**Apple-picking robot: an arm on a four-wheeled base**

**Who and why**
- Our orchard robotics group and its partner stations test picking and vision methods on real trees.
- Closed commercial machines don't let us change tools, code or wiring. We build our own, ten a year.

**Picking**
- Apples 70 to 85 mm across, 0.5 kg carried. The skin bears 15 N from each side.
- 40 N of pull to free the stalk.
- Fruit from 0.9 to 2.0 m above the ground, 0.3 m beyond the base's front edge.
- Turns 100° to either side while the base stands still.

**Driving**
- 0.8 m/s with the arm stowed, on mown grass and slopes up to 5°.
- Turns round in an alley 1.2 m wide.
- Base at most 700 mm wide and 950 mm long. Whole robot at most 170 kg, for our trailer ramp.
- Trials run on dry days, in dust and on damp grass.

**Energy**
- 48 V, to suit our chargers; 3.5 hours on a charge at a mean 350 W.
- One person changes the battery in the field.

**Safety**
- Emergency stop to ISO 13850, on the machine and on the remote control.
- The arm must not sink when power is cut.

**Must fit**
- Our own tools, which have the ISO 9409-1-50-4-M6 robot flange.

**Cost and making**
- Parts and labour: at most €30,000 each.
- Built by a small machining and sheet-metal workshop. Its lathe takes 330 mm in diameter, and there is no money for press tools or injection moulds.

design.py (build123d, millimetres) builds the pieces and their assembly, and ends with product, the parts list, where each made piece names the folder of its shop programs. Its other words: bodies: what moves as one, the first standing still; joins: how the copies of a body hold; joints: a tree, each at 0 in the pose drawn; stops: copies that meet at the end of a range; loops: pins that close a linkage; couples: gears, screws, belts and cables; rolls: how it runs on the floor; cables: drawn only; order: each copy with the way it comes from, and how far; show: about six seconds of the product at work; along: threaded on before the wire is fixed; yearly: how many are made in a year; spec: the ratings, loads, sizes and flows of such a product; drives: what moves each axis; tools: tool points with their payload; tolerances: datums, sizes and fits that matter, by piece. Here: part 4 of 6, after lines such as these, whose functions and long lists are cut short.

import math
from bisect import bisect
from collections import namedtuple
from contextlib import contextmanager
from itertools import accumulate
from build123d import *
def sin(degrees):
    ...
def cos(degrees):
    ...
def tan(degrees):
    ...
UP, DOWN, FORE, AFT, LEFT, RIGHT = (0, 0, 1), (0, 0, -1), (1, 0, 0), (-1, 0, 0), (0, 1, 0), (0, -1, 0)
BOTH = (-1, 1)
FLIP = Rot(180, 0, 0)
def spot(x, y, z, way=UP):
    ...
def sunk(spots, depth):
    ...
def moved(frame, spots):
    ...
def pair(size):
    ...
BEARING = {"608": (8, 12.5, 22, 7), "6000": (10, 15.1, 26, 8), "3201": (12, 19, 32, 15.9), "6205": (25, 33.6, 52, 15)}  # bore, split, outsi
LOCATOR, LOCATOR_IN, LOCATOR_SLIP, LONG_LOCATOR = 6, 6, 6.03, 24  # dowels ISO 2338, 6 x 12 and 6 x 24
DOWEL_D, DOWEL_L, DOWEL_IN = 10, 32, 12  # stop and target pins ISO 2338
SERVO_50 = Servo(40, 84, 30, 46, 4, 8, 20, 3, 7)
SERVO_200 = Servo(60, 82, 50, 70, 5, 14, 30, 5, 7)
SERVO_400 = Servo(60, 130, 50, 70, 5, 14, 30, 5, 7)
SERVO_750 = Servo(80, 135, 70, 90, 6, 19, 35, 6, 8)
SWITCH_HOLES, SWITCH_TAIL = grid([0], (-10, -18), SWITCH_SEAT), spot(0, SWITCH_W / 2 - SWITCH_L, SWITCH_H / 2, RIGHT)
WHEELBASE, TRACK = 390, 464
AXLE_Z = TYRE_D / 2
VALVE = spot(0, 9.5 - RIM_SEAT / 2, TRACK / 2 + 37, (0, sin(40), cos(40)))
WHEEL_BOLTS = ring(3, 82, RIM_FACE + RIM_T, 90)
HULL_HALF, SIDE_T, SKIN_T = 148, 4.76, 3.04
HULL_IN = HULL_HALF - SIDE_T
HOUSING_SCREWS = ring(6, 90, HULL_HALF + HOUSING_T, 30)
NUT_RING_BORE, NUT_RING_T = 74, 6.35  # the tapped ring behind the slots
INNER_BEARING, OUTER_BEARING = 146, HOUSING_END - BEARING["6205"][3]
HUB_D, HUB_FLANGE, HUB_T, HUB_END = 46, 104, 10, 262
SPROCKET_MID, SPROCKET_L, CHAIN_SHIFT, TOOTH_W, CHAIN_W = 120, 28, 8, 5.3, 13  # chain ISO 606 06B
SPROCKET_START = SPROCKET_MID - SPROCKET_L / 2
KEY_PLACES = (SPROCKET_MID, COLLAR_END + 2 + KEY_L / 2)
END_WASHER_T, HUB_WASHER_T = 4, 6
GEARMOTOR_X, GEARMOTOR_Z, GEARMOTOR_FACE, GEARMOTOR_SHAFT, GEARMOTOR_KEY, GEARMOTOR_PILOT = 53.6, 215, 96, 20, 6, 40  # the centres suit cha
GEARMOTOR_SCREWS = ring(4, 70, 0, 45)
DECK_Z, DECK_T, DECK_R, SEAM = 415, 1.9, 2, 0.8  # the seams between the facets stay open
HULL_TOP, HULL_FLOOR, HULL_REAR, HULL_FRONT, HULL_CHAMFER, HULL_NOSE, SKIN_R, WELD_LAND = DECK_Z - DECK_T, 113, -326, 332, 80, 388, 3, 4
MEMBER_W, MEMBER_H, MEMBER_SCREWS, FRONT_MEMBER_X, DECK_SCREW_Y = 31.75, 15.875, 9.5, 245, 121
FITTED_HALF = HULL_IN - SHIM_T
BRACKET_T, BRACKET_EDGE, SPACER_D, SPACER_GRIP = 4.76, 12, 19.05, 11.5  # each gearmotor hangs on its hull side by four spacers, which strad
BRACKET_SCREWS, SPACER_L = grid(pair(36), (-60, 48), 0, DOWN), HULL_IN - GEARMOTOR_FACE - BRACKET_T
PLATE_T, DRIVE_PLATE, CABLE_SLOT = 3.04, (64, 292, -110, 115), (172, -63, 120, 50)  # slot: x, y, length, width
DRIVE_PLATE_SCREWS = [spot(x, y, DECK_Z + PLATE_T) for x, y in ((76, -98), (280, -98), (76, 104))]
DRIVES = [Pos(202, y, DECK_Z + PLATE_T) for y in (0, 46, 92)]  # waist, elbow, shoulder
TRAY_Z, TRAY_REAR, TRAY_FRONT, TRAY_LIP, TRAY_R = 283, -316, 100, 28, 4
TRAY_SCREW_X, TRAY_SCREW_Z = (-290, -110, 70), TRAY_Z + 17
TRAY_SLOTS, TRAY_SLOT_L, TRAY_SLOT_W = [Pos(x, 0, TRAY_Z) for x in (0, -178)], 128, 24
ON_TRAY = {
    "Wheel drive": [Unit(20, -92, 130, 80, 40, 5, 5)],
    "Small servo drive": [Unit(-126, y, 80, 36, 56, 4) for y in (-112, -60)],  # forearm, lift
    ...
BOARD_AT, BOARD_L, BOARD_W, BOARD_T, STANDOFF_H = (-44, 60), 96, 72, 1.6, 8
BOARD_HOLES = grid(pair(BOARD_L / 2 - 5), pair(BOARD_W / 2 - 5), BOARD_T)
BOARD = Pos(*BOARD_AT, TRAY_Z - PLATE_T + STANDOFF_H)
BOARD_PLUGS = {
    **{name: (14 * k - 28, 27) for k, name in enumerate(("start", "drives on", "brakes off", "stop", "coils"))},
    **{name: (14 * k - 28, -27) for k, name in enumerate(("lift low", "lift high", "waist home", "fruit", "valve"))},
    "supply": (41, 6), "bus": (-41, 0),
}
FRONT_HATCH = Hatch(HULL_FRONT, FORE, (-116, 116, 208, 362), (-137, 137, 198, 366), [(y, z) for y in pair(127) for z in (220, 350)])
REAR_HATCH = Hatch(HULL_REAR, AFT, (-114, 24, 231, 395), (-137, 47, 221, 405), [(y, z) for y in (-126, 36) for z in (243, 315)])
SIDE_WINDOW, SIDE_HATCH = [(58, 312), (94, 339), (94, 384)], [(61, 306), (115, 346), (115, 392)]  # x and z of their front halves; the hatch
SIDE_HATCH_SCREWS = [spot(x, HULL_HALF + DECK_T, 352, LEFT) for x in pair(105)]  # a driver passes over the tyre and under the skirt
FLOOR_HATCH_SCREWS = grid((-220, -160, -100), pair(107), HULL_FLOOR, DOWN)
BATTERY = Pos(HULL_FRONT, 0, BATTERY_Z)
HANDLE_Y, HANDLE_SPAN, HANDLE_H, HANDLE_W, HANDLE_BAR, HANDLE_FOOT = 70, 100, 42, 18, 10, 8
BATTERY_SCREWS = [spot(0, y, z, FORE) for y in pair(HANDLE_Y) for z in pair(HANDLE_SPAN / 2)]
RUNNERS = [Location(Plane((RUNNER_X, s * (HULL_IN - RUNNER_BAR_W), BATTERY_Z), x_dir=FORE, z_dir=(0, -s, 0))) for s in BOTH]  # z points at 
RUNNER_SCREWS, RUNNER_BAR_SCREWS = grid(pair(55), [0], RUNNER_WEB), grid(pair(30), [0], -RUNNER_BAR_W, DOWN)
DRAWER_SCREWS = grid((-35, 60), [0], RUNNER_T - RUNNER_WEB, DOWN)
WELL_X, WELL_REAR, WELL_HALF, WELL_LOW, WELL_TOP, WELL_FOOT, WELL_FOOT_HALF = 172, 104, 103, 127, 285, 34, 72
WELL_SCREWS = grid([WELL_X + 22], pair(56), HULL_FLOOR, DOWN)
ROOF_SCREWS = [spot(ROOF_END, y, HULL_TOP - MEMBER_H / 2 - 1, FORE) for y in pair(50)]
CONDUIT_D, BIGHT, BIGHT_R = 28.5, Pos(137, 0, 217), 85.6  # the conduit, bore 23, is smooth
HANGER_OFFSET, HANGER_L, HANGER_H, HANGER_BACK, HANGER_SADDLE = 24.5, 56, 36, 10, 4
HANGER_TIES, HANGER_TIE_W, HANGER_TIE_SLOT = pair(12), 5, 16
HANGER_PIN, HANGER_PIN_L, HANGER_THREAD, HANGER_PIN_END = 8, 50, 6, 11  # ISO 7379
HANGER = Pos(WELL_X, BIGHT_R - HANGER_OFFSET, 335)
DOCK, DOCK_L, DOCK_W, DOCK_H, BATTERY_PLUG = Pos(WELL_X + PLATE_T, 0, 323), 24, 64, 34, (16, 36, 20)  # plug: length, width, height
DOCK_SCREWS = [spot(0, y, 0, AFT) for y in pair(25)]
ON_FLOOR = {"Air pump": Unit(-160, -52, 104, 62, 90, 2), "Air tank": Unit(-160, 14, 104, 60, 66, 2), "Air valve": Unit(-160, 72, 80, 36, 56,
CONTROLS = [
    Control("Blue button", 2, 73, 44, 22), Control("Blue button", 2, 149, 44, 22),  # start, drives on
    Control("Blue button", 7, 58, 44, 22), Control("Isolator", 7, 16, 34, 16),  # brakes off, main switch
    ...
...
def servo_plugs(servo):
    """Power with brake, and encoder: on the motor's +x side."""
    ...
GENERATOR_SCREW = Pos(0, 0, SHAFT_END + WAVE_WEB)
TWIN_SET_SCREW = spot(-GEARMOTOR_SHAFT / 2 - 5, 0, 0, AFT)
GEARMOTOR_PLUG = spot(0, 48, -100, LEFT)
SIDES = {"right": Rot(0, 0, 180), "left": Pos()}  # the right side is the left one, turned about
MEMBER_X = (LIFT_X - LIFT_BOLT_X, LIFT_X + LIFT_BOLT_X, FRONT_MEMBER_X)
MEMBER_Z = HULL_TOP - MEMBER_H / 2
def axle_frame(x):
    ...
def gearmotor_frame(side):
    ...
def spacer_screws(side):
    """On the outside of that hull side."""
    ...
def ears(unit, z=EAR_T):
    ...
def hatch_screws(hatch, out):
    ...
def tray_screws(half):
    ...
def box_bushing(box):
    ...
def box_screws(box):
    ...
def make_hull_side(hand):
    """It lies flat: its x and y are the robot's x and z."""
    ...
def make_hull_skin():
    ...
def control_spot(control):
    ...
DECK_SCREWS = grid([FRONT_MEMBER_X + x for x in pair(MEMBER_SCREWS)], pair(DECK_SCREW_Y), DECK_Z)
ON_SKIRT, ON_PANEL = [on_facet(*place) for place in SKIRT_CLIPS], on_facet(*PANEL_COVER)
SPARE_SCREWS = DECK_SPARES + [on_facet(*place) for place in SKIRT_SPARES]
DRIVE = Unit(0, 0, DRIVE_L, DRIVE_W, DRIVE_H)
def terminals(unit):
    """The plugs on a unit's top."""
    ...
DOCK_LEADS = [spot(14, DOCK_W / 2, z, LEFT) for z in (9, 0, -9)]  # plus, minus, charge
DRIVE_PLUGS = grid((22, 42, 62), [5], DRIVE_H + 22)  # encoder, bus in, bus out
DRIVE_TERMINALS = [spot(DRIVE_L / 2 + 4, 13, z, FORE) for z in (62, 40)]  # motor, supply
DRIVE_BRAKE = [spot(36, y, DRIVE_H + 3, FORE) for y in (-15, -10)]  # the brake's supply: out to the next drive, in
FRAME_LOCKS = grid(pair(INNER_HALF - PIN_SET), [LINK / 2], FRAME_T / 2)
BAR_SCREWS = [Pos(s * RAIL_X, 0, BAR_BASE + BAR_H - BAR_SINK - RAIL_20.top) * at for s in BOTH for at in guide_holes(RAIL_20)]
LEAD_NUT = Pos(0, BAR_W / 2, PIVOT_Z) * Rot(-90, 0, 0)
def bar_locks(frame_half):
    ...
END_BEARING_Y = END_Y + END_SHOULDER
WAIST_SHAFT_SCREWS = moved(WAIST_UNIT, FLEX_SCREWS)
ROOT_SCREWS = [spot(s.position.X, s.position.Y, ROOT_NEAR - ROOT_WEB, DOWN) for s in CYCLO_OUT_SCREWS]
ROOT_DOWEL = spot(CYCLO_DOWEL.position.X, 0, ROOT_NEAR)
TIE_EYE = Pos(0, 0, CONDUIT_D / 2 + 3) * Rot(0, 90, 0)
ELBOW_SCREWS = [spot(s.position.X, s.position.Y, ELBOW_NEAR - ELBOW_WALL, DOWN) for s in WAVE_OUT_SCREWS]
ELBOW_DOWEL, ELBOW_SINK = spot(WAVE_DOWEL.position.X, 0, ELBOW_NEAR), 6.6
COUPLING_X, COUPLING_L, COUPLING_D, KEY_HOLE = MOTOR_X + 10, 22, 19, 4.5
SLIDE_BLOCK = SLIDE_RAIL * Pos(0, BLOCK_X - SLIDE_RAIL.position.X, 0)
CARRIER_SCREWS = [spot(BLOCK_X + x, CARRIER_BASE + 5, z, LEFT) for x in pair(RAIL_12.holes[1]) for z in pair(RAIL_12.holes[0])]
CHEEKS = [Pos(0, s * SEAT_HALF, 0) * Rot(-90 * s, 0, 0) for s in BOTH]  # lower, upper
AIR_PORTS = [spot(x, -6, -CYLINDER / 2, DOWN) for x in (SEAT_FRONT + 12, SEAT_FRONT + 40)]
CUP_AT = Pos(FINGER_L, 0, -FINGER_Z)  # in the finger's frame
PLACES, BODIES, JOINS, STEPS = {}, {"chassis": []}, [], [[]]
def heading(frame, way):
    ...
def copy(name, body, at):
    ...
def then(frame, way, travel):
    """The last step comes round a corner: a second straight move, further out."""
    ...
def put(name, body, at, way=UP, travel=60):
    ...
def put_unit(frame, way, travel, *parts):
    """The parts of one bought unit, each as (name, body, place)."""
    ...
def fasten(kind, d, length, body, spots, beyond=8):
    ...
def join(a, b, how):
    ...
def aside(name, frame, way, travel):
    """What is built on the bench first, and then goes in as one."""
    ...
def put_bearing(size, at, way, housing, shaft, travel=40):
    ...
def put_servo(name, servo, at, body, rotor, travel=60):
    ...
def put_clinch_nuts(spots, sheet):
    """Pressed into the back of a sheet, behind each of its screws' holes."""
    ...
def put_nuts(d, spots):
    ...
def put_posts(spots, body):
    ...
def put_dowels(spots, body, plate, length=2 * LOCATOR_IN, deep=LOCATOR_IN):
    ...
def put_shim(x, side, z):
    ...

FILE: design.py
def put_switch(at, body):
    put("Proximity switch", body, at)
    fasten("Cap", 3, 12, body, moved(at, SWITCH_HOLES))


AXLES, TYRES, CHAINS = {}, {}, []  # of each wheel: its frame and sprocket; its tyre; its chain


def build_hull():
    skin = put("Hull skin", "chassis", Pos())
    put_clinch_nuts(hatch_screws(FRONT_HATCH, 0) + hatch_screws(REAR_HATCH, 0) + FLOOR_HATCH_SCREWS, skin)
    for name, y, way in (("Right hull side", -HULL_IN, UP), ("Left hull side", HULL_HALF, DOWN)):
        join(skin, put(name, "chassis", Pos(0, y, 0) * Rot(90, 0, 0), way), "weld")  # MIG fillets


def build_axle(wheel, frame, outer_chain):
    turn = frame * Rot(0, 0, 15 if "front" in wheel else 4)
    with aside(f"{wheel} axle", frame, UP, 60):
        housing = put("Axle housing", "chassis", frame)
        outer = put_bearing("6205", turn * Pos(0, 0, OUTER_BEARING), UP, "chassis", wheel)
        axle = put("Axle", wheel, turn, UP, 130)
        put("Long axle spacer", wheel, turn * Pos(0, 0, INNER_BEARING + BEARING["6205"][3]), DOWN, 110)
        inner = put_bearing("6205", turn * Pos(0, 0, INNER_BEARING), DOWN, "chassis", wheel, 60)
    for outside, inside in (outer, inner):
        join(outside, housing, "press")
        join(inside, axle, "press")
    put("Nut ring", "chassis", frame * Pos(0, 0, HULL_IN - NUT_RING_T), DOWN, 45)
    fasten("Cap", 6, 22, "chassis", moved(frame, HOUSING_SCREWS))  # from outside; they are tightened last, with the chain drawn to 4 of sag
    put("Short axle spacer", wheel, turn * Pos(0, 0, SPROCKET_START + SPROCKET_L), DOWN, 40)
    for z in KEY_PLACES:
        join(put("Key", wheel, turn * Pos(0, 0, z), FORE, 15), axle, "press")
    sprocket = put("Axle sprocket", wheel, turn * Pos(0, 0, SPROCKET_MID) * (Pos() if outer_chain else FLIP), DOWN if outer_chain else UP, 35)
    washer = turn * Pos(0, 0, SPROCKET_START) * FLIP
    put("End washer", wheel, washer, UP, 15)
    fasten("Cap", 6, 12, wheel, [washer * Pos(0, 0, END_WASHER_T)])
    put("Hub", wheel, turn)
    put("Washer M16", wheel, turn * Pos(0, 0, HUB_END), UP, 35)
    put("Lock nut M16", wheel, turn * Pos(0, 0, HUB_END + HUB_WASHER_T), UP, 35)
    AXLES[wheel] = (turn, sprocket)


def build_wheels():
    for wheel, (frame, _) in AXLES.items():
        with aside(wheel, frame, UP, 160):
            rim = put("Rim", wheel, frame)
            join(put("Tyre valve", wheel, frame * VALVE, DOWN, 25), rim, "press")
            TYRES[wheel] = copy("Tyre", wheel, frame)
            STEPS[-1].append({"put": [TYRES[wheel]], "in_place": "opened"})  # it is levered over the rim
            join(TYRES[wheel], rim, "press")
        fasten("Cap", 8, 12, wheel, moved(frame, WHEEL_BOLTS))


def chain_span(x):
    return math.hypot(x - GEARMOTOR_X, AXLE_Z - GEARMOTOR_Z)


def build_wheel_drives():
    for side, turn in SIDES.items():
        names = {x: f"{side} {'front' if (x > 0) == (side == 'left') else 'rear'} wheel" for x in pair(WHEELBASE / 2)}
        for x, wheel in names.items():
            build_axle(wheel, turn * axle_frame(x), x > 0)
        motor, shaft = gearmotor_frame(side), f"{side} gearmotor"
        with aside(f"{side} drive", Pos(), UP, 320):
            put("Motor bracket", "chassis", motor)
            put_unit(motor, DOWN, 50, ("Wheel gearmotor", "chassis", motor), ("Wheel gearmotor shaft", shaft, motor))
            fasten("Button", 6, 16, "chassis", moved(motor, sunk(GEARMOTOR_SCREWS, -BRACKET_T)))
            twin = put("Twin sprocket", shaft, hub := motor * Pos(0, 0, SPROCKET_MID - GEARMOTOR_FACE), UP, 35)
            fasten("Set", 5, 5, shaft, [hub * TWIN_SET_SCREW])
            for at in moved(motor, turned_over(sunk(BRACKET_SCREWS, BRACKET_T))):
                put("Motor spacer", "chassis", at, UP, 20)
            fasten("Button", 8, 16, "chassis", moved(motor, BRACKET_SCREWS))
        fasten("Button", 8, 16, "chassis", spacer_screws(side))
        for x, wheel in names.items():
            at = Plane((GEARMOTOR_X, SPROCKET_MID + math.copysign(CHAIN_SHIFT, x), GEARMOTOR_Z), x_dir=(x - GEARMOTOR_X, 0, AXLE_Z - GEARMOTOR_Z), z_dir=LEFT)
            chain = copy("Short chain" if x > 0 else "Long chain", "chassis", turn * Location(at))
            STEPS[-1].append({"put": [chain], "in_place": "opened"})
            CHAINS.append((wheel, shaft, twin, chain))


def put_eared(name, unit, z):
    at = Pos(unit.x, unit.y, z)
    put(name, "chassis", at, UP, 320)
    fasten("Cap", 3, 6, "chassis", moved(at, ears(unit)))


def build_battery_bay():
    for side, at in zip(SIDES, RUNNERS):
        with aside(f"{side} runner", at, UP, 30):
            put("Runner bar", "chassis", at)
            put("Runner", "chassis", at, UP, 20)
            fasten("Button", 4, 10, "chassis", moved(at, RUNNER_SCREWS))
        then(Pos(), UP, 170)
        fasten("Button", 5, 16, "chassis", moved(at, sunk(RUNNER_BAR_SCREWS, -SIDE_T)))
    with aside("well", Pos(), UP, 320):
        put_clinch_nuts(sunk(WELL_SCREWS, SKIN_T), put("Cable well", "chassis", Pos()))
        put("Battery socket", "chassis", DOCK, FORE, 20)
        fasten("Button", 4, 10, "chassis", moved(DOCK, sunk(DOCK_SCREWS, -PLATE_T)))
        put("Conduit hanger", "hanger", HANGER, AFT, 20)
        put("Hanger screw", "chassis", HANGER * spot(-HANGER_PIN_L, 0, 0, AFT), UP, 80)
        put_nuts(HANGER_THREAD, [HANGER * spot(PLATE_T, 0, 0, FORE)])
    fasten("Button", 5, 10, "chassis", WELL_SCREWS)


def build_electrics():
    with aside("air supply", Pos(), DOWN, 110):
        put("Floor hatch", "chassis", Pos())
        for name, unit in ON_FLOOR.items():
            put_eared(name, unit, HULL_FLOOR)
    fasten("Button", 5, 10, "chassis", sunk(FLOOR_HATCH_SCREWS, -SKIN_T))
    with aside("tray", Pos(), UP, 150):
        tray = put("Tray", "chassis", Pos())
        put_clinch_nuts(tray_screws(FITTED_HALF), tray)
        for at in TRAY_SLOTS:
            join(put("Tray trim", "chassis", at), tray, "press")
        for at in moved(BOARD, sunk(BOARD_HOLES, BOARD_T + STANDOFF_H)):
            join(put("Standoff", "chassis", at, DOWN, 15), tray, "press")  # self-clinching
        put("Input and output board", "chassis", BOARD)
        fasten("Button", 3, 8, "chassis", moved(BOARD, BOARD_HOLES))
        for name, units in ON_TRAY.items():
            for unit in units:
                put_eared(name, unit, TRAY_Z)
    for side in BOTH:
        for x in TRAY_SCREW_X:
            put_shim(x + MEMBER_SCREWS, side, TRAY_SCREW_Z)
    fasten("Button", 5, 12, "chassis", tray_screws(HULL_HALF))


def build_deck():
    join(put("Hull grommet", "chassis", RESET_GROMMET, UP, 20), "Right hull side-1", "press")
    for at, wall in zip((*map(box_bushing, BACK_BOXES.values()), REAR_BUSHING), ("Right hull side-1", "Left hull side-1", "Hull skin-1")):
        join(put("Snap bushing", "chassis", at, UP, 20), wall, "press")  # it snaps in; its barbs are left off
    for name, box in BACK_BOXES.items():
        put(name, "chassis", Pos(), (0, box.side, 0), 30)
        fasten("Button", 4, 16, "chassis", box_screws(box))
        put_nuts(4, turned_over(sunk(box_screws(box), BOX_EAR_T + SIDE_T)))
    for x in MEMBER_X:
        put("Front cross member" if x == FRONT_MEMBER_X else "Cross member", "chassis", Pos(x, 0, MEMBER_Z))
        for side in BOTH:
            put_shim(x, side, MEMBER_Z)
        fasten("Button", 6, 16, "chassis", [spot(x + dx, s * HULL_HALF, MEMBER_Z, (0, s, 0)) for s in BOTH for dx in pair(MEMBER_SCREWS)])
    fasten("Button", 5, 12, "chassis", ROOF_SCREWS)
    with aside("deck", Pos(), UP, 120):
        put("Deck", "chassis", Pos())
        for control in CONTROLS:
            at = control_spot(control)
            put(control.name, "chassis", at, UP, 30)
            put(f"Panel nut M{control.thread}", "chassis", at * Pos(0, 0, -DECK_T) * FLIP, UP, 20)
        for at in ON_SKIRT:
            put("Skirt clip", "chassis", at, DOWN, 20)
            fasten("Button", 4, 8, "chassis", moved(at, SKIRT_CLIP_SCREWS))
        put("Panel cover", "chassis", ON_PANEL, UP, 20)
        fasten("Button", 4, 10, "chassis", moved(ON_PANEL, PANEL_COVER_SCREWS))
        fasten("Button", 4, 8, "chassis", SPARE_SCREWS)
        put_nuts(4, turned_over(moved(ON_PANEL, sunk(PANEL_COVER_SCREWS, 2 * DECK_T)) + sunk(SPARE_SCREWS, DECK_T)))
        plate = put("Drive plate", "chassis", Pos())
        fasten("Button", 5, 12, "chassis", DRIVE_PLATE_SCREWS)
        put_nuts(5, turned_over(sunk(DRIVE_PLATE_SCREWS, PLATE_T + DECK_T)))
        join(put("Edge trim", "chassis", Pos(*CABLE_SLOT[:2], DECK_Z + PLATE_T)), plate, "press")
    fasten("Button", 5, 12, "chassis", DECK_SCREWS)
    for at in DRIVES:
        put_unit(at, UP, 180, ("Servo drive", "chassis", at), ("Servo drive heat sink", "chassis", at))
        fasten("Cap", 3, 6, "chassis", moved(at, ears(DRIVE)))


def close_hull():
    with aside("battery", Pos(), FORE, 230):
        put("Battery", "chassis", BATTERY)
        for at in RUNNERS:
            put("Drawer member", "chassis", at, DOWN, 20)
            fasten("Button", 4, 8, "chassis", moved(at, DRAWER_SCREWS))
        put("Front hatch", "chassis", Pos(), FORE)
        for y in pair(HANDLE_Y):
            put("Handle", "chassis", BATTERY * Location(Plane((SKIN_T, y, 0), x_dir=UP, z_dir=FORE)))
        fasten("Cap", 6, 20, "chassis", moved(BATTERY, sunk(BATTERY_SCREWS, -SKIN_T - HANDLE_FOOT)), HANDLE_H)
    put("Rear hatch", "chassis", Pos(), AFT, 8)
    then(Pos(), DOWN, 200)
    for hatch in (FRONT_HATCH, REAR_HATCH):
        fasten("Button", 5, 10, "chassis", hatch_screws(hatch, SKIN_T))
    put("Side hatch", "chassis", Pos(), DOWN, 29)
    then(Pos(), LEFT, 200)
    STEPS[-1][-1]["turn"] = {"at": [0, HULL_HALF + DECK_T, SIDE_HATCH[-1][1]], "axis": list(FORE), "angle": 70}  # it goes in nearly flat, under the skirt
    fasten("Button", 5, 8, "chassis", SIDE_HATCH_SCREWS)

def put_feet(plate, feet, body, piece):
    put_dowels([plate * at * FOOT_DOWEL for at in feet], body, piece)
    for at in feet:
        with aside(f"{body} foot {len(PLACES.get('Pivot bracket', []))}", plate * at, UP, 60):
            bracket = put("Pivot bracket", body, plate * at)
            out = math.copysign(1, at.position.X * heading(at, FORE)[0])
            join(put("Pivot bush", body, plate * at * spot(out * TONGUE / 2, 0, PIVOT_Z, (out, 0, 0)), UP, 25), bracket, "press")
        fasten("Cap", 6, 20, body, moved(plate * at, FOOT_SCREWS))


def put_rails(plate, rails, body, carriage):
    for at in rails:
        put("Lift rail", body, plate * at)
        fasten("Cap", 5, 16, body, moved(plate * at, RAIL_SCREWS))
        put("Lift guide block", carriage, plate * at * Pos(0, SLIDER_Y - RAIL_Y, 0), LEFT, 100)


def pins(frame, half, y, across=UP):
    return [frame * Location(Plane((s * (half + PIN_PLAY), y, 0), x_dir=across, z_dir=(s, 0, 0))) for s in BOTH]


def pin_crossbar(bar, half, body):
    for at in pins(bar * Pos(0, 0, PIVOT_Z), half, 0, LEFT):
        put("Pivot pin", body, at)
    fasten("Cap", 4, 30, body, moved(bar, bar_locks(half)))


INNER_FRAME = LIFT * Pos(0, PIVOT_Y, PIVOT_Z) * Rot(LINK_ANGLE, 0, 0)
OUTER_FRAME = LIFT * Pos(0, PIVOT_Y, PIVOT_Z + RISE) * Rot(-LINK_ANGLE, 0, 0)
LOWER_BAR, UPPER_BAR = LIFT * Pos(0, SLIDER_Y, 0), PLATFORM * Pos(0, SLIDER_Y, 0) * Rot(0, 180, 0)
LEAD_SCREW = LIFT * Pos(0, 0, PIVOT_Z) * Rot(-90, 0, 0)
LIFT_MOTOR = LIFT * GEARBOX * WORM
MOTOR_LEADS = [(*tuple((GEARBOX * WORM * at).position - LIFT_HOLES[1].position)[:2], d) for at, d in zip(servo_plugs(SERVO_200), (7, 6))]  # in the second hole


def build_lift():
    with aside("lift base", LIFT, UP, 60):
        plate = put("Lower plate", "chassis", LIFT)
        for name, at in zip(("Lift grommet", "Motor grommet"), moved(LIFT, sunk(LIFT_HOLES, LIFT_T))):
            join(put(name, "chassis", at * FLIP, UP, 20), plate, "press")
        thrust = LIFT * Pos(0, THRUST_Y, 0)
        put_dowels(moved(thrust, THRUST_DOWELS), "chassis", plate, LONG_LOCATOR, THRUST_DOWEL_IN)
        put_feet(LIFT, LOWER_FEET, "chassis", plate)
        put_rails(LIFT, LOWER_RAILS, "chassis", "lower carriage")
        for at in LIFT_SWITCHES:
            put_switch(LIFT * at, "chassis")
        for at in moved(LIFT, BOBBINS):
            put("Bobbin", "chassis", at, UP, 20)
        with aside("lift drive", LIFT, UP, 100):
            nut = LOWER_BAR * LEAD_NUT
            screw, _ = put_unit(LIFT, UP, 60, ("Lead screw", "lift screw", LEAD_SCREW), ("Lead nut", "lower carriage", nut))
            with aside("lower crossbar", LIFT, RIGHT, 240):
                bar = put("Lower crossbar", "lower carriage", LOWER_BAR)
                join(put("Target pin 10x32", "lower carriage", LOWER_BAR * LIFT_TARGET * Pos(0, 0, -LIFT_TARGET_IN), UP, 40), bar, "press")
            fasten("Cap", 4, 14, "lower carriage", moved(nut, NUT_SCREWS))
            with aside("thrust block", LIFT, RIGHT, 120):
                housing = put("Thrust block", "chassis", thrust)
                outside, inside = put_bearing("3201", LEAD_SCREW * Pos(0, 0, THRUST_Y), DOWN, "chassis", "lift screw")
                put("Thrust keeper", "chassis", thrust, RIGHT, 20)
                fasten("Cap", 5, 16, "chassis", moved(thrust, KEEPER_SCREWS))
            join(outside, housing, "press")
            join(inside, screw, "press")
            put("Ring nut M12", "lift screw", LEAD_SCREW * Pos(0, 0, THRUST_Y - 8), DOWN, 80)
            with aside("end block", LIFT, LEFT, 40):
                housing = put("End block", "chassis", LIFT * Pos(0, END_Y, 0))
                outside, inside = put_bearing("6000", LEAD_SCREW * Pos(0, 0, END_BEARING_Y), UP, "chassis", "lift screw")
            join(outside, housing, "press")
            join(inside, screw, "press")
            wheel = LEAD_SCREW * Pos(0, 0, GEARBOX.position.Y)
            join(put("Small key", "lift screw", wheel, FORE, 10), screw, "press")
            put_unit(LIFT, RIGHT, 60, ("Worm gearbox", "chassis", LIFT * GEARBOX), ("Worm wheel", "lift screw", wheel), ("Worm", "lift rotor", LIFT_MOTOR), ("Lift brake", "chassis", LIFT * GEARBOX))
            put("Torque arm", "chassis", LIFT, RIGHT, 20)
            fasten("Button", 5, 12, "chassis", moved(LIFT * GEARBOX, sunk(GEARBOX_SCREWS, -PLATE_T)))  # tightened last, with the bobbins at rest
        fasten("Cap", 5, 25, "lower carriage", moved(LOWER_BAR, BAR_SCREWS), 20)
        fasten("Cap", 6, 30, "chassis", moved(thrust, THRUST_SCREWS) + moved(LIFT * Pos(0, END_Y, 0), END_SCREWS))
        put_nuts(5, moved(LIFT, sunk(BOBBINS, -BOBBIN_H - PLATE_T)))
        put_servo("Lift motor", SERVO_200, LIFT_MOTOR, "chassis", "lift rotor", 40)
    fasten("Cap", 10, 30, "chassis", moved(LIFT, LIFT_BOLTS))
    fasten("Cap", 6, 22, "chassis", moved(LIFT, EDGE_SCREWS))
    for at in moved(LIFT, sunk(EDGE_SCREWS, LIFT_T + DECK_T)):
        put("Lock nut M6", "chassis", at * FLIP, UP, 80)
        then(LIFT, RIGHT, 200)
    with aside("scissors", LIFT, UP, 200):
        for name, frame, half, places in (("inner", INNER_FRAME, INNER_HALF, [LINK]), ("outer", OUTER_FRAME, OUTER_HALF, [LINK / 2, LINK])):
            with aside(f"{name} frame", LIFT, RIGHT, 400):
                arms = put(f"{name.title()} frame", f"{name} frame", frame)
                for at in [frame * spot(s * (half - FRAME_ARM), y, 0, (-s, 0, 0)) for s in BOTH for y in places]:
                    join(put("Pivot bush", f"{name} frame", at, UP, 25), arms, "press")
        for at in pins(INNER_FRAME, OUTER_HALF, LINK / 2):
            put("Pivot pin", "inner frame", at)
        fasten("Cap", 4, 20, "inner frame", moved(INNER_FRAME, FRAME_LOCKS))
    for at in pins(INNER_FRAME, INNER_HALF, 0):
        put("Pivot screw", "inner frame", at)
    pin_crossbar(LOWER_BAR, OUTER_HALF, "lower carriage")
    with aside("platform", LIFT, UP, 100):
        plate = put("Upper plate", "platform", PLATFORM)
        put_dowels(moved(DRUM, turned_over(DRUM_DOWELS)), "platform", plate)
        put_feet(PLATFORM, UPPER_FEET, "platform", plate)
        put_rails(PLATFORM, UPPER_RAILS, "platform", "upper carriage")
        with aside("waist", DRUM, UP, 60):
            build_waist()
        fasten("Cap", 6, 25, "platform", moved(PLATFORM, DRUM_SCREWS))
        put("Upper crossbar", "upper carriage", UPPER_BAR)
        fasten("Cap", 5, 25, "upper carriage", moved(UPPER_BAR, BAR_SCREWS), 20)
    for at in pins(OUTER_FRAME, OUTER_HALF, 0):
        put("Pivot screw", "outer frame", at)
    pin_crossbar(UPPER_BAR, INNER_HALF, "upper carriage")


WAIST_MOTOR = WAIST * Pos(0, 0, DISC_TOP + ADAPTER_T) * Rot(0, 0, 180) * FLIP
SHOULDER_MOTOR = SHOULDER * Pos(0, 0, STAND_FRONT) * Rot(0, 0, 180) * FLIP


def build_waist():
    drum = put("Drum", "platform", DRUM)
    join(put("Waist shaft", "platform", DRUM), drum, "press")
    join(put("Target pin 10x32", "platform", DRUM * WAIST_TARGET * Pos(0, 0, -DOWEL_IN)), drum, "press")
    put_unit(DRUM, UP, 60, ("Waist bearing outer ring", "platform", DRUM), ("Waist bearing inner ring", "turntable", WAIST))
    fasten("Cap", 6, 30, "platform", moved(DRUM, sunk(RING_OUTER_SCREWS, 6.5)))  # tightened when a dial on the inner ring runs round the shaft's pilot within 0.02
    put_posts(moved(DRUM, WAIST_POSTS), "platform")
    put("Waist reducer flexspline", "platform", DRUM * WAIST_UNIT, DOWN)
    fasten("Cap", 6, 25, "platform", moved(DRUM, WAIST_SHAFT_SCREWS), 35)
    join(put("Waist seal", "platform", DRUM), drum, "press")
    with aside("disc", WAIST, UP, 60):
        disc = put("Disc", "turntable", WAIST)
        join(put("Stop pin 10x32", "turntable", WAIST * WAIST_PIN * Pos(0, 0, -DOWEL_IN), UP, 20), disc, "press")
        put_dowels(moved(SHOULDER, sunk(STAND_DOWELS, STAND_FOOT_T)), "turntable", disc, LONG_LOCATOR, LONG_LOCATOR - STAND_FOOT_T)
        put("Waist reducer circular spline", "turntable", WAIST * WAIST_UNIT, UP, 30)
        fasten("Cap", 4, 20, "turntable", moved(WAIST * WAIST_UNIT, SPLINE_SCREWS))
        put_switch(WAIST * WAIST_SWITCH, "turntable")
        join(put("Waist grommet", "turntable", WAIST * WAIST_HOLE, UP, 15), disc, "press")
    fasten("Cap", 6, 30, "turntable", moved(WAIST, sunk(RING_INNER_SCREWS, 6.5)))  # likewise, with the dial in the disc's bore, which is still open


def put_generator(name, motor, rotor):
    at = motor * Pos(0, 0, WAVE_MOTOR)
    put(name, rotor, at)
    fasten("Button", 5, 12, rotor, [at * GENERATOR_SCREW], 30)


def put_ties(places, body):
    for at in places:
        put("Mount tie", body, at)
        fasten("Button", 4, 10, body, [at * TIE_SCREW])


def build_arm():
    adapter = WAIST * Pos(0, 0, DISC_TOP)
    with aside("waist drive", WAIST, UP, 60):
        put("Motor adapter", "turntable", adapter)
        put_servo("Waist motor", SERVO_400, WAIST_MOTOR, "turntable", "waist rotor")
        put_generator("Waist reducer wave generator", WAIST_MOTOR, "waist rotor")
    fasten("Cap", 5, 25, "turntable", moved(adapter, sunk(ADAPTER_SCREWS, 6)))
    put_ties(moved(WAIST, DISC_TIES), "turntable")
    put("Shoulder bracket", "turntable", SHOULDER, LEFT)
    fasten("Cap", 8, 30, "turntable", moved(SHOULDER, STAND_SCREWS))
    put_unit(SHOULDER, DOWN, 70, ("Shoulder reducer case", "turntable", SHOULDER * SHOULDER_UNIT), ("Shoulder reducer output", "upper arm", ARM * Pos(0, 0, ROOT_NEAR + CYCLO_FACE) * FLIP),
             ("Shoulder reducer input", "shoulder rotor", SHOULDER_MOTOR * Pos(0, 0, STAND_FRONT - STAND_BACK)))
    fasten("Cap", 5, 16, "turntable", moved(SHOULDER * SHOULDER_UNIT, CYCLO_SCREWS))
    put_servo("Shoulder motor", SERVO_750, SHOULDER_MOTOR, "turntable", "shoulder rotor")
    with aside("upper arm", ARM, DOWN, 60):
        arm = put("Upper arm", "upper arm", ARM)
        put_dowels([ARM * ROOT_DOWEL], "upper arm", arm)
        put_posts(moved(ARM, ARM_POSTS), "upper arm")
        join(put("Lead grommet", "upper arm", ARM * ARM_GROMMET, UP, 15), arm, "press")
    fasten("Cap", 8, 30, "upper arm", moved(ARM, ROOT_SCREWS), 30)
    put("Arm cover", "upper arm", ARM, DOWN)
    fasten("Button", 4, 10, "upper arm", moved(ARM, COVER_SCREWS))
    for at in moved(ARM, CORE_WINDOWS):
        join(put("Blanking plug", "upper arm", at, UP, 15), arm, "press")  # it holds by its ribs, which are left off
    put_ties(moved(ARM, TIES), "upper arm")
    put("Lead joiner", "upper arm", ARM * ARM_SOCKET)
    fasten("Button", 3, 8, "upper arm", moved(ARM * ARM_SOCKET, ARM_SOCKET_SCREWS))
    put_servo("Elbow motor", SERVO_400, ARM * ELBOW_MOTOR, "upper arm", "elbow rotor")
    put_generator("Elbow reducer wave generator", ARM * ELBOW_MOTOR, "elbow rotor")
    put_unit(ARM, DOWN, 60, ("Elbow reducer case", "upper arm", ARM * ELBOW_UNIT), ("Elbow reducer flexspline", "forearm", FOREARM * Pos(0, 0, ELBOW_NEAR + WAVE_FACE) * FLIP))
    fasten("Cap", 5, 16, "upper arm", moved(ARM * ELBOW_UNIT, WAVE_SCREWS))


ALONG = FOREARM * Rot(0, 90, 0)  # z runs along the forearm


def build_forearm():
    with aside("elbow housing", FOREARM, DOWN, 60):
        housing = put("Elbow housing", "forearm", FOREARM)
        put_dowels([FOREARM * ELBOW_DOWEL], "forearm", housing)
    fasten("Cap", 8, 16, "forearm", moved(FOREARM, sunk(ELBOW_SCREWS, ELBOW_SINK)), 55)
    _, rotor = put_servo("Forearm motor", SERVO_50, FOREARM * SLIDE_MOTOR, "forearm", "forearm rotor", 120)
    fasten("Cap", 4, 20, "forearm", moved(FOREARM, sunk(SLIDE_MOTOR_SCREWS, 10)))
    with aside("forearm", FOREARM, FORE, 40):
        put("Inner tube", "inner tube", FOREARM)
        put("Tool flange", "inner tube", FOREARM, FORE)
        fasten("Countersunk", 3, 10, "inner tube", moved(FOREARM, TUBE_SCREWS[1]))
        with aside("mouth", FOREARM, AFT, 240):
            put("Mouth plate", "forearm", FOREARM)
            put("Guide bush", "forearm", FOREARM, FORE)
            fasten("Button", 3, 8, "forearm", moved(FOREARM, GUIDE_SCREWS))
        with aside("carrier", FOREARM, AFT, 220):
            put("Nut carrier", "inner tube", FOREARM)
            put("Forearm guide block", "inner tube", FOREARM * SLIDE_BLOCK, DOWN)
            fasten("Cap", 3, 8, "inner tube", moved(FOREARM, CARRIER_SCREWS), 35)
            screw, _ = put_unit(FOREARM, AFT, 260, ("Ball screw", "forearm rotor", ALONG), ("Ball nut", "inner tube", FOREARM))
            fasten("Cap", 3, 10, "inner tube", moved(FOREARM, BALL_NUT_SCREWS))
        fasten("Countersunk", 3, 10, "inner tube", moved(FOREARM, TUBE_SCREWS[0]))
        with aside("sleeve", FOREARM, AFT, 320):
            put("Sleeve", "forearm", FOREARM)
            put("Forearm rail", "forearm", FOREARM * SLIDE_RAIL, LEFT, 280)
            fasten("Button", 4, 10, "forearm", moved(FOREARM * SLIDE_RAIL, sunk(SLIDE_RAIL_SCREWS, -TUBE_WALL)))
        fasten("Button", 4, 8, "forearm", moved(FOREARM, MOUTH_SCREWS))
        with aside("root flange", FOREARM, AFT, 60):
            flange = put("Root flange", "forearm", FOREARM)
            bearings = [put_bearing("608", ALONG * Pos(0, 0, ROOT_END - k * BEARING["608"][3]), UP, "forearm", "forearm rotor") for k in (2, 1)]
            put("Bearing keeper", "forearm", FOREARM, FORE)
            fasten("Cap", 3, 8, "forearm", moved(FOREARM, KEEPER_SPOTS))
        for outside, inside in bearings:
            join(outside, flange, "press")
            join(inside, screw, "press")
        fasten("Button", 4, 10, "forearm", moved(FOREARM, SLEEVE_SCREWS))
        put("Ring nut M8", "forearm rotor", ALONG * Pos(0, 0, ROOT_END - 2 * BEARING["608"][3] - 5), DOWN, 30)
        coupling = put("Coupling", "forearm rotor", ALONG * Pos(0, 0, COUPLING_X), DOWN, 30)
    for shaft in (screw, rotor):
        join(coupling, shaft, "clamp")
    fasten("Cap", 4, 22, "forearm", moved(FOREARM, FLANGE_SCREWS), TOOL_FACE - SLEEVE_X)
    put("Elbow cover", "forearm", FOREARM, DOWN)
    fasten("Button", 4, 8, "forearm", moved(FOREARM, ELBOW_COVER_SCREWS))
    for at in moved(FOREARM, CLIPS):
        put("Saddle clip", "forearm", at)
        fasten("Cap", 3, 6, "forearm", moved(at, CLIP_SCREWS))
    put("Lead socket", "forearm", FOREARM * SOCKET)
    fasten("Cap", 3, 6, "forearm", moved(FOREARM * SOCKET, SOCKET_SCREWS))


HANDS = {"right": FOREARM, "left": FOREARM * FLIP}
FINGERS = {side: frame * Pos(FINGER_X, 0, FINGER_Z) * Rot(0, -OPENING, 0) for side, frame in HANDS.items()}


def build_gripper():
    body = "inner tube"
    put_dowels(moved(FOREARM * TOOL, TOOL_DOWEL), body, "Tool flange-1")
    put("Gripper seat", body, FOREARM, FORE)
    fasten("Cap", 6, 20, body, moved(FOREARM * TOOL, sunk(TOOL_SCREWS, -SEAT_T)))
    put_unit(FOREARM, FORE, 30, ("Air cylinder", body, FOREARM), ("Piston rod", "piston", FOREARM))
    fasten("Cap", 4, 40, body, moved(FOREARM, CYLINDER_SCREWS), 20)
    for at in moved(FOREARM, AIR_PORTS):
        put("Flow control", body, at, UP, 20)
    put("Clevis", "piston", FOREARM * Pos(CLEVIS_X, 0, 0), FORE, 20)  # on thread lock
    for at in moved(FOREARM, CHEEKS):
        put("Cheek", body, at)
        fasten("Cap", 4, 12, body, moved(at, CHEEK_SCREWS))
    for side, finger in FINGERS.items():
        hand, jaw, cup_at = HANDS[side], f"{side} finger", finger * CUP_AT
        with aside(jaw, hand, UP, 60):
            put("Finger", jaw, finger)
            cup = put("Finger cup", jaw, cup_at, DOWN)
            put("Cup backing", jaw, cup_at, DOWN)
            fasten("Button", 3, 10, jaw, moved(cup_at, sunk(CUP_SCREWS, -FINGER_PAD)))
            join(put("Finger cup lining", jaw, cup_at, DOWN), cup, "glue")  # silicone adhesive
            for way in (LEFT, RIGHT):
                put("Finger bush", body, finger * spot(0, 0, 0, way), UP, 20)
        pivot = FOREARM * spot(FINGER_X, CHEEK_OUT, FINGER_Z if side == "right" else -FINGER_Z, LEFT)
        fasten("Cap", 5, 80, body, [pivot])
        put("Lock nut M5", body, pivot * Pos(0, 0, -2 * CHEEK_OUT) * FLIP, UP, 15)
        tail, tip = hand * spot(CLEVIS_X, FINGER_H / 2, 0, LEFT), finger * spot(FINGER_PIN, FINGER_H / 2, 0, LEFT)
        put("Toggle link", f"{side} link", Location(Plane(tail.position, x_dir=tip.position - tail.position, z_dir=heading(tail, UP))) * Pos(0, 0, 0.15), UP, 10)
        for at, carrier in ((tail, "piston"), (tip, jaw)):
            put("Link screw", carrier, at * Pos(0, 0, 3), UP, 12)
    put("Camera bracket", body, FOREARM, RIGHT)
    fasten("Cap", 3, 16, body, [FOREARM * spot(s.position.X, -CHEEK_OUT - CAMERA_DROP - CAMERA_PLATE, 0, RIGHT) for s in CHEEK_HOLES])
    put("Camera", body, FOREARM, UP)
    fasten("Cap", 3, 10, body, moved(FOREARM, CAMERA_SCREWS))
    put("Sensor stay", body, FOREARM, LEFT)
    fasten("Cap", 3, 10, body, [FOREARM * spot(s.position.X, CHEEK_OUT + STAY_T, 0, LEFT) for s in CHEEK_HOLES])
    put("Fruit sensor", body, FOREARM * EYE)
    fasten("Button", 3, 12, body, moved(FOREARM * EYE, EYE_SCREWS))


for build in (build_hull, build_wheel_drives, build_battery_bay, build_electrics, build_deck, build_lift, build_arm, build_forearm, build_gripper, build_wheels, close_hull):
    build()


# ================================================================ Cables and air tubes
# 48 V: battery, its socket, 80 A fuse, two contactors in series and the fused distribution block, all in 16 mm2. Each drive has its own terminal:
#   drive      peak        fuse   supply lead     motor lead, with the brake's pair    motor's rated current
#   wheels     2 x 20 A    30 A   2 x 4 mm2       1.5 mm2, hybrid with the encoder     12 A each
#   shoulder   40 A        30 A   2 x 4 mm2       2.5 mm2                              18 A
#   waist      40 A        20 A   2 x 2.5 mm2     1.5 mm2                              10 A; the elbow likewise
#   lift       20 A        10 A   2 x 1.5 mm2     0.75 mm2; its brake has its own lead  5 A
#   forearm    20 A        10 A   2 x 1.5 mm2     0.34 mm2; the drive is set to 5 A    1.5 A
#   Each servo motor also has an encoder lead to its drive. A lead's cores are drawn as one
# 48 V for the controls, ahead of the contactors: the holder's 10 A fuse, the main switch, both converters, and back by the block's minus pole.
# Charging, 54.6 V 10 A in 2 x 1.5 mm2: the keyed charging socket, the holder's 15 A fuse, and the charging pair of the battery's socket.
# 24 V, 10 A: converter to motion controller, radio receiver, safety relay, board, and, as a second pair in the bus lead, the tilt sensor and every drive's logic.
# 24 V for the brakes, 3 A: converter, two delayed contacts of the safety relay in series, the brake relay, and a yellow lead to each drive's brake input.
#   The brake relay's coil lies beside the contactors', so no drive can hold a brake off while they are open. One contact of the 'brakes off' button bridges
#   that relay alone, while it is held: the axis chosen on the remote control then sinks against its shorted motor. A stop overrides it.
# 12 V, 10 A: converter to vision computer.
# Stop: the stop button's two break contacts, in series with the receiver's two, are the safety relay's channels. It latches until the reset button is pressed,
#   and only while the break contacts of both contactors and the brake relay are shut. It at once cuts the pump and the dump valve and tells the board, whereupon
#   the drives brake on their ramps; after 0.8 s it drops both contactors and the brakes' 24 V, and the spring brakes fall in, whatever the drives do (category 1).
# Drives on: the board's 'coils' output, through the safety relay, shuts the second contactor; the precharge module fills the drives through 22 ohm, then shuts the first.
# Board inputs: start, drives on and brakes off buttons, the safety relay's signal contact, the lift's two switches, the waist's home switch, the fruit sensor.
# Board outputs: the air valve and the contactors' coils.
# CAN links controller, drives, board, tilt sensor and receiver; Ethernet links controller, computer and panel socket; the camera is on the computer's USB.
# Air, 5 bar: pump, tank, dump valve, regulator and valve, two tubes and two flow controls to the gripper's cylinder.
CABLES = []
JACKET, RED, YELLOW, CLEAR_TUBE, WHITE = "black rubber", "red plastic", "yellow plastic", "clear", "white plastic"
BUS_D, DECK_LEADS = 6, [(9.5, 6, 8.5), (9.5, 6, 8.5), (12, 6, 9.5)]  # waist, elbow, shoulder: motor, encoder, supply


def via(body, frame, *points):
    return [(body, (frame * Pos(*p)).position) for p in points]


def hull(*points):
    return via("chassis", Pos(), *points)


def out_of(body, plug, length):
    """A lead's end in its plug, and the corner that follows."""
    return via(body, plug, (0, 0, 0), (0, 0, length))


def rounded(corners, most):
    """Stations of a lead that runs straight between corners, each bent as wide as there is room for."""
    legs = [b - a for (_, a), (_, b) in zip(corners, corners[1:])]
    halves = [0, *(tan(a.get_angle(b) / 2) for a, b in zip(legs, legs[1:])), 0]
    stations = [(*corners[0], legs[0])]
    for k, (body, at) in enumerate(corners[1:-1], 1):
        radius = min(most, *(0.97 * legs[j].length / (halves[j] + halves[j + 1] + 1e-6) for j in (k - 1, k)))
        stations += [(body, at + leg.normalized() * side * max(radius * halves[k], 0.5), leg) for side, leg in zip(BOTH, legs[k - 1 : k + 1])]
    return stations + [(*corners[-1], legs[-1])]


def lay(d, finish, *runs):
    """A cable through corners, and through stations, which have a direction."""
    stations, corners = [], []
    for body, at, *way in (place for run in runs for place in run):
        if not way:
            corners = corners or [(b, p + w.normalized() * k * d) for b, p, w in stations[-1:] for k in (0, 3.2)]
            corners.append((body, at))
        elif corners:
            stations[-1:] = rounded(corners + [(body, at - way[0].normalized() * k * d) for k in (3.2, 0)], 6 * d)
            corners = []
        else:
            stations.append((body, at, *way))
    if corners:
        stations[-1:] = rounded(corners, 6 * d)
    CABLES.append({"d": d, "finish": finish, "through": [[body, [round(v, 3) for v in at], [round(v, 4) for v in way.normalized()]] for body, at, way in stations]})


def station(body, frame, at, way):
    return (body, (frame * Pos(*at)).position, Vector(heading(frame, way)))


def plug(name, k, copy=0):
    unit, z = (ON_TRAY[name][copy], TRAY_Z) if name in ON_TRAY else (ON_FLOOR[name], HULL_FLOOR)
    return Pos(unit.x, unit.y, z) * terminals(unit)[k]


def on_board(name):
    return BOARD * Pos(*BOARD_PLUGS[name], BOARD_T)


def up_from(at, z):
    return out_of("chassis", at, abs(z - at.position.Z))


def down_to(at, z):
    return up_from(at, z)[::-1]


def link(d, finish, a, b, z, *corners):
    lay(d, finish, up_from(a, z) + hull(*[(x, y, z) for x, y in corners]) + down_to(b, z))


def behind(k):
    return out_of("chassis", control_spot(CONTROLS[k]) * Pos(0, 0, -PANEL_DEPTH) * FLIP, 17)


def from_panel(k, slot):
    """From the k-th control, on the rear facet, through the bushing into the hull; seven slots lie round the eighth."""
    x, y = (6.3 * cos(360 / 7 * slot), 6.3 * sin(360 / 7 * slot)) if slot < 7 else (0, 0)
    return behind(k) + via("chassis", REAR_BUSHING, (x, y, 24), (x, y, -24))


def from_box(k, box, across, *on_the_way):
    """Out of the side of the k-th control, up the slope, and through its box's bushing into the hull."""
    start = out_of("chassis", control_spot(CONTROLS[k]) * spot(box.side * across, -CONTROLS[k].thread / 2, 4 - PANEL_DEPTH, RIGHT), 10)
    return start + list(on_the_way) + hull(*[(box.bushing + across, box.side * (HULL_HALF + out), BUSHING_Z + 5) for out in (14, -20 - 2 * across)])


def panel_link(d, k, slot, to, *corners):
    start = from_panel(k, slot)
    z = start[-1][1].Z
    lay(d, JACKET, start + hull(*[(x, y, z) for x, y in corners]) + down_to(to, z))

def wire_power():
    plus, minus, charge = [out_of("chassis", at, length) for at, length in zip(moved(DOCK, DOCK_LEADS), (96, 104, 106))]  # round the outside of the well
    lay(7, RED, plus, hull((130, 128, 352)), down_to(plug("Main fuse", 2), 352))
    lay(7, JACKET, minus, hull((104, 136, 338), (92, 96, 372), (-70, 96, 346)), down_to(plug("Distribution block", 1), 346))
    lay(5, JACKET, charge, hull((124, 138, 326)), down_to(plug("Main fuse", 4), 340))
    lay(5, JACKET, from_panel(5, 7), hull((-200, 70, 390), (20, 70, 390)), down_to(plug("Main fuse", 3), 390))
    link(7, RED, plug("Main fuse", 0), plug("Contactor", 2), 362)
    link(7, RED, plug("Contactor", 0), plug("Contactor", 2, 1), 362)
    link(7, RED, plug("Contactor", 0, 1), plug("Distribution block", 2), 360)
    for k in range(3):
        link(3, JACKET, plug("Precharge module", 1), plug("Contactor", k), 346 + 3 * k)
    link(9.5, JACKET, plug("Distribution block", 5), plug("Wheel drive", 1), 354)
    for k in (0, 1):
        link(7, JACKET, plug("Distribution block", 3 + k), plug("Small servo drive", 0, 1 - k), 368 + 8 * k)
    for k, side in enumerate(SIDES):
        link(11, JACKET, gearmotor_frame(side) * GEARMOTOR_PLUG, plug("Wheel drive", 2 + k), 366)
    panel_link(4, 3, 3, plug("Main fuse", 1), (-240, 84))
    panel_link(4, 3, 2, plug("Converter 24 V", 0))
    link(4, JACKET, plug("Distribution block", 0), plug("Converter 24 V", 0), 383)
    link(4, JACKET, plug("Converter 24 V", 0), plug("Converter 12 V", 0), 336)
    link(4, JACKET, plug("Converter 12 V", 1), plug("Vision computer", 3), 350)
    for to, z in ((on_board("supply"), 356), (plug("Motion controller", 0), 344), (plug("Radio receiver", 1), 350), (plug("Safety relay", 0), 346), (plug("Small servo drive", 0), 354)):
        link(4, JACKET, plug("Converter 24 V", 1), to, z)


def wire_controls():
    bus = [plug("Radio receiver", 1), on_board("bus"), plug("Motion controller", 3), plug("Small servo drive", 0, 1), plug("Small servo drive", 0), plug("Wheel drive", 0), plug("Tilt sensor", 0)]
    for a, b in zip(bus, bus[1:]):
        link(BUS_D, JACKET, a, b, 361)
    link(5, JACKET, plug("Motion controller", 1), plug("Vision computer", 2), 362)
    clipped = via("chassis", ON_SKIRT[0] * SKIRT_CLIP_EYE, (-20, 0, 0), (22, 0, 0))
    lay(3, JACKET, from_box(0, BACK_BOXES["Start box"], 2.5, *clipped), down_to(on_board("start"), BUSHING_Z + 5))
    lay(3, JACKET, from_box(1, BACK_BOXES["Start box"], -2.5), down_to(on_board("drives on"), BUSHING_Z + 5))
    panel_link(3, 2, 4, on_board("brakes off"))
    lay(4, JACKET, from_panel(6, 0)[:-1] + down_to(plug("Vision computer", 1), 356))
    lay(3, JACKET, from_panel(7, 1) + down_to(plug("Radio receiver", 0), 352))
    for across in pair(2.5):
        lay(4, JACKET, from_box(8, BACK_BOXES["Stop box"], across), down_to(plug("Safety relay", 1), BUSHING_Z + 5))
    lay(3, JACKET, behind(4), via("chassis", RESET_GROMMET, (0, 0, 8), (0, 0, -24)), down_to(plug("Safety relay", 2), RESET_GROMMET.position.Z))
    link(4, JACKET, plug("Radio receiver", 1), plug("Safety relay", 1), 368)
    for name, z in (("stop", 372), ("coils", 376)):
        link(3, JACKET, plug("Safety relay", 4), on_board(name), z)
    for to, z in ((plug("Precharge module", 0), 346), (plug("Contactor", 1), 356), (plug("Contactor", 1, 1), 374)):  # coils and mirror contacts
        link(4, JACKET, plug("Safety relay", 5), to, z)
    under = TRAY_Z - 38
    for d, start, x, y, to in ((4, plug("Air pump", 0), -186, -6, plug("Safety relay", 3)), (3, plug("Air valve", 3), -138, 6, plug("Safety relay", 3)), (3, plug("Air valve", 3), -130, 6, on_board("valve"))):
        lay(d, JACKET, up_from(start, under), hull((x, y, under), (x, y, 348)), down_to(to, 348))
    link(TUBING_D, CLEAR_TUBE, plug("Air pump", 1), plug("Air tank", 1), 230)
    link(TUBING_D, CLEAR_TUBE, plug("Air tank", 0), plug("Air valve", 0), 210)


def wire_brakes():
    supply, coil, out = [plug("Brake relay", k) for k in range(3)]
    link(3, YELLOW, plug("Safety relay", 6), supply, 342)
    link(3, JACKET, plug("Safety relay", 5), coil, 350)
    for slot, to in ((5, supply), (6, out)):
        panel_link(3, 2, slot, to)
    for to, z in ((plug("Wheel drive", 4), 342), (plug("Small servo drive", 3), 352), (plug("Small servo drive", 3, 1), 356)):
        link(3, YELLOW, out, to, z)
    for a, b in zip(DRIVES, DRIVES[1:]):
        lay(3, YELLOW, out_of("chassis", a * DRIVE_BRAKE[0], 48), out_of("chassis", b * DRIVE_BRAKE[1], 54)[::-1])
    start = out_of("chassis", DRIVES[-1] * DRIVE_BRAKE[0], 62)
    x, y, _ = start[-1][1]
    lay(3, YELLOW, start, hull((x, y, 432), (x, -46, 432), (225, -46, 432), (225, -46, 392)), down_to(out, 392))


def wire_lift():
    for k, at in enumerate(moved(LIFT_MOTOR, servo_plugs(SERVO_200))):
        link(MOTOR_LEADS[k][2], JACKET, plug("Small servo drive", 1 + k, 1), at, 376 - 12 * k)
    hole = LIFT * LIFT_HOLES[0]
    *switches, brake = SWITCH_LEADS
    for k, name in enumerate(("lift high", "lift low")):
        x, (u, v, size) = LIFT_SWITCHES[k].position.X, switches[k]
        end = out_of("chassis", LIFT * LIFT_SWITCHES[k] * SWITCH_TAIL, 14)
        past_the_first = via("chassis", LIFT, (x - 11, -13, 4), (x - 11, 60, 4)) if k else []
        lay(size, JACKET, up_from(on_board(name), 368), via("chassis", hole, (u, v, -59), (u, v, 22)), past_the_first, end[::-1])
    u, v, size = brake
    end = GEARBOX * LIFT_BRAKE * Pos(0, 0, BRAKE_L)
    lay(size, JACKET, via("chassis", LIFT * end, (0, 0, 0)), via("chassis", hole, (u, v, end.position.Z), (u, v, -41)), down_to(plug("Small servo drive", 1, 1), 386))


# Both conduits slide through the deck's slot, and stand in one loop from there to the disc; it bows outward when the lift goes down.
# Waist, lift and shoulder together draw 365 at most. With the hanger swung level, the bight in the well pays out 380 at a bend of three diameters
MOUTH = Pos(146, -71, DECK_Z - 6) * Rot(-7, 8, 0)
LOOP_TIE_PLAY = 4  # the arm's conduit slides through the loop's ties as the shoulder turns
LOOP = [  # its body, the middle, the way on, and the way to the turntable's conduit; a tie gathers both at every other place
    ("chassis", (146, -71, 505), (-0.1, -0.23, 0.97), (0.89, -0.45, -0.01)),
    ("platform", (113, -169, 591), (-0.17, -0.98, 0.09), (0.72, -0.19, -0.67)),
    ("platform", (32, -257, 712), (-0.63, 0.3, 0.72), (-0.38, -0.92, 0.06)),
    ("turntable", (-42, -171, 747), (-0.5, 0.84, -0.2), (-0.83, -0.53, -0.17)),
    ("turntable", (-58, -145, 741), (-0.54, 0.83, -0.17), (-0.81, -0.56, -0.16)),
]
LOOP_FRAMES = [(body, Location(Plane(at, x_dir=Vector(way).cross(Vector(side)).cross(Vector(way)), z_dir=way))) for body, at, way, side in LOOP]
DISC_EYES, ARM_EYES = [[at * Pos(0, 0, TIE_EYE.position.Z) for at in ties] for ties in (moved(WAIST, DISC_TIES), moved(ARM, TIES))]


def loop_up(side, a, b):
    """One conduit, from its end in the well to the disc; a and b place a lead inside it."""
    x, r = side * (CONDUIT_D + 1) / 2 - b, BIGHT_R - a
    bight = [((x, r, HANGER.position.Z + HANGER_H / 2 - BIGHT.position.Z), DOWN)] + [((x, r * cos(turn), -r * sin(turn)), (0, -sin(turn), -cos(turn))) for turn in range(0, 181, 45)]
    return [station("chassis", BIGHT, at, way) for at, way in bight] + [station(body, at, (x, a, 0), UP) for body, at in [("chassis", MOUTH), *LOOP_FRAMES]]


def conduit_to_elbow(a=0, b=0):
    return [
        *loop_up(-1, a, -b),
        station("turntable", WAIST, (52 - b, -76 - 0.5 * a, 116 + 0.9 * a), (-0.26, 0.83, 0.49)),
        station("turntable", WAIST, (45 - b, -35 - 0.9 * a, 162 + 0.4 * a), (0, 0.41, 0.91)),
        *[station("upper arm", eye, (0, b, a), FORE) for eye in ARM_EYES],
        station("upper arm", ARM, (404, -21 + b, 38 + a), (1, 0.24, 0.08)),
    ]


def conduit_to_waist(a=0, b=0):
    return [*loop_up(1, a, b), *[station("turntable", eye, (0, b, a), AFT) for eye in DISC_EYES], station("turntable", WAIST, (-62 + b, -34, DISC_TOP + 20 + a), (-0.15, 1, 0.1))]


def from_terminal(k, j):
    """From the j-th terminal of the k-th drive on the deck, round in front of the drives and down the front of the slot."""
    start = out_of("chassis", DRIVES[k] * DRIVE_TERMINALS[j], 32 + 12 * k)
    x, _, z = start[-1][1]
    down, y = 204 + 14 * j, -52 - 12 * k
    return start + hull((x, y, z), (down, y, z), (down, y, 380))


def from_plug(k, j, row):
    """From the j-th plug on the k-th drive, round behind the drives and down the slot, in front of the conduits."""
    top = up_from(DRIVES[k] * DRIVE_PLUGS[j], 634 - 7 * k)
    x, _, z = top[-1][1]
    back, low, down, y = 150 - 7 * k, 442 + 7 * row, 179 + 5 * row, -46 - 5 * row
    return top + hull((x, back, z), (x, back, low), (112, back, low), (112, -32, low), (160, -32, low), (down, y, low), (down, y, 384))


def wire_arm():
    lay(CONDUIT_D, JACKET, conduit_to_elbow())
    lay(CONDUIT_D, JACKET, conduit_to_waist())
    r = CONDUIT_D / 2 + 1
    loose = r + LOOP_TIE_PLAY / 2
    for body, at in LOOP_FRAMES[::2]:  # double-loop cable ties, tight on the turntable's conduit and loose round both, drawn as cords
        tight = via(body, at, (r, -r, 0), (0, -r, 0), (0, r, 0), (2 * r, r, 0), (2 * r, -r, 0))
        lay(2.5, WHITE, tight, via(body, at, (-2 * loose, -loose, 0), (-2 * loose, loose, 0), (r, r, 0)))
    for z in HANGER_TIES:
        out, at = HANGER_OFFSET + r, HANGER * Pos(BIGHT.position.X - WELL_X, 0, z)
        lay(2.5, WHITE, via("hanger", at, (0, 0, 0), (2 * r, 0, 0), (2 * r, out, 0), (-2 * r, out, 0), (-2 * r, 0, 0), (0, 0, 0)))
    up_and_out = out_of("turntable", WAIST * WAIST_SWITCH * SWITCH_TAIL, 12) + via("turntable", WAIST * WAIST_HOLE, (0, 0, 14))
    lay(3, JACKET, up_from(on_board("waist home"), 378), conduit_to_waist(3.4, 9.2), via("turntable", WAIST, (-60, 50, DISC_TOP + 14)), up_and_out[::-1])
    for k, leads in enumerate(DECK_LEADS):
        lay(leads[2], JACKET, from_terminal(k, 1), hull((190 + 4 * k, -106 - 10 * k, 380), (104 - 4 * k, -106 - 10 * k, 380)), down_to(plug("Distribution block", 6 - k), 380))
    for a, b in zip(DRIVES, DRIVES[1:]):
        link(BUS_D, JACKET, a * DRIVE_PLUGS[2], b * DRIVE_PLUGS[1], 621)
    lay(BUS_D, JACKET, from_plug(2, 2, 3), down_to(plug("Wheel drive", 0), 384))
    motors = [
        ("turntable", WAIST_MOTOR, SERVO_400, conduit_to_waist(-6.7, 0), conduit_to_waist(-1.6, -8.3)),
        ("upper arm", ARM * ELBOW_MOTOR, SERVO_400, conduit_to_elbow(6.7, 0), conduit_to_elbow(-2.2, 8.1)),
        ("turntable", SHOULDER_MOTOR, SERVO_750, conduit_to_waist(5.5, 0)[:-2], conduit_to_waist(-1.6, 8.3)[:-2]),
    ]
    over_the_roof = hull((255, 110, 384))  # slack for the hanger's swing
    for k, (body, at, servo, *ways) in enumerate(motors):
        for d, start, way, end in zip(DECK_LEADS[k], (from_terminal(k, 0), from_plug(k, 0, k)), ways, moved(at, servo_plugs(servo))):
            lay(d, JACKET, start, over_the_roof, way, out_of(body, end, 3.6 * d)[::-1])
        if k == 0:
            _, middle, ahead = CABLES[-1]["through"][-3]
            lay(15, WHITE, [(body, Vector(middle) - Vector(ahead) * back, Vector(ahead)) for back in (54, 22)])


def through_arm(a, b, x, y):
    """Out of the conduit, and through the upper arm to behind the elbow."""
    return conduit_to_elbow(a, b)[:-1] + via("upper arm", ARM * Pos(ARM_GROMMET.position), (x, y, 61), (x, y, -117))


def under_clips(y):
    return [station("forearm", FOREARM * at, (0, -y, TUBING_D / 2), FORE) for at in CLIPS]


def wire_forearm():
    for j, end in enumerate(moved(FOREARM * SLIDE_MOTOR, servo_plugs(SERVO_50))):
        d, way = ((6, through_arm(-2.2, -8.1, 3.3, 0)), (4, through_arm(-9.4, 0, -4.3, 0)))[j]
        lay(d, JACKET, up_from(plug("Small servo drive", 1 + j), 388), way, out_of("forearm", end, 35)[::-1])
    socket, far = FOREARM * SOCKET, -SLEEVE_W / 2 - 8
    camera, sensor = out_of("inner tube", FOREARM * spot(CAMERA_X + 10, -35, -CAMERA_H / 2, DOWN), 26), out_of("inner tube", FOREARM * EYE * spot(-26, 0, 4.5, AFT), 12)
    ends = (via("inner tube", FOREARM, (400, -46, -32)) + camera[::-1], via("inner tube", FOREARM, (400, -44, far - 2), (430, 20, far - 4), (492, 48, -30)) + sensor[::-1])
    for j, start in enumerate((plug("Vision computer", 0), on_board("fruit"))):
        behind = via("forearm", FOREARM, (-4 - 4 * j, 47, -61))
        lay(3.5, JACKET, up_from(start, 386), through_arm(-7.5, 9.2 * j - 4.6, -1, 8.8 * j - 4.4), behind, out_of("forearm", socket * spot(-20, 14 * j - 7, 13, AFT), 27 + 4 * j)[::-1])
        y = 3 + 4 * j
        slack = [((312, y, far - 7), DOWN), ((300, y, far - 19), AFT), ((200, y, far - 19), AFT), ((176 - 4 * j, -22, far - 12), (0, -1, 0.3)), ((204, -46 - 3 * j, far + 2), (1, -0.15, 0.3))]  # for the stroke
        to_clips = out_of("forearm", FOREARM * spot(40 + 5 * j, 47, -11, DOWN), 29) + via("forearm", FOREARM, (96, y, far))
        lay(3.5, JACKET, to_clips, under_clips(y), [station("forearm", FOREARM, at, way) for at, way in slack], via("forearm", FOREARM, (280, -52 + 3 * j, -16)), ends[j])
    for j, port in enumerate(AIR_PORTS):
        x, y, z = plug("Air valve", 1 + j).position.X, 7 * j - 11, -16 - 7 * j
        start = up_from(plug("Air valve", 1 + j), 240) + hull((x, 0, 240), (x, 0, 386))
        round_elbow = via("upper arm", ARM, (468 - 6 * j, 50, 30), (470 - 6 * j, 54, -30)) + via("forearm", FOREARM, (-24, -60 + 7 * j, far - 28), (60, y, far - 2))
        loop = [("forearm", (362, -45, z - 19), (1, -0.3, 0.2)), ("inner tube", (436, -55, z), (1, -0.3, 0)), ("inner tube", (476, -106, z), (-0.2, -1, 0)), ("inner tube", (422, -128, z - 6), (-1, 0.3, -0.2)),
                ("inner tube", (380, -72, z - 24), (0.05, 1, -0.4))]
        lay(TUBING_D, CLEAR_TUBE, start, conduit_to_elbow(3.9, 14.8 * j - 7.4), round_elbow, under_clips(y), [station(body, FOREARM, at, way) for body, at, way in loop], out_of("inner tube", FOREARM * port * Pos(0, 0, FLOW_CONTROL_H), 24)[::-1])


for wire in (wire_power, wire_controls, wire_brakes, wire_lift, wire_arm, wire_forearm):
    wire()


def copies(name, piece):
    return [at * piece for at in PLACES[name]]


if __name__ == "__main__":
    assembly = Compound(children=[
        *copies("Hull skin", make_hull_skin()),  # Hull skin
        *copies("Clinch nut M5", make_clinch_nut()),  # Clinch nut M5
        *copies("Right hull side", make_hull_side("right")),  # Right hull side
        *copies("Left hull side", make_hull_side("left")),  # Left hull side
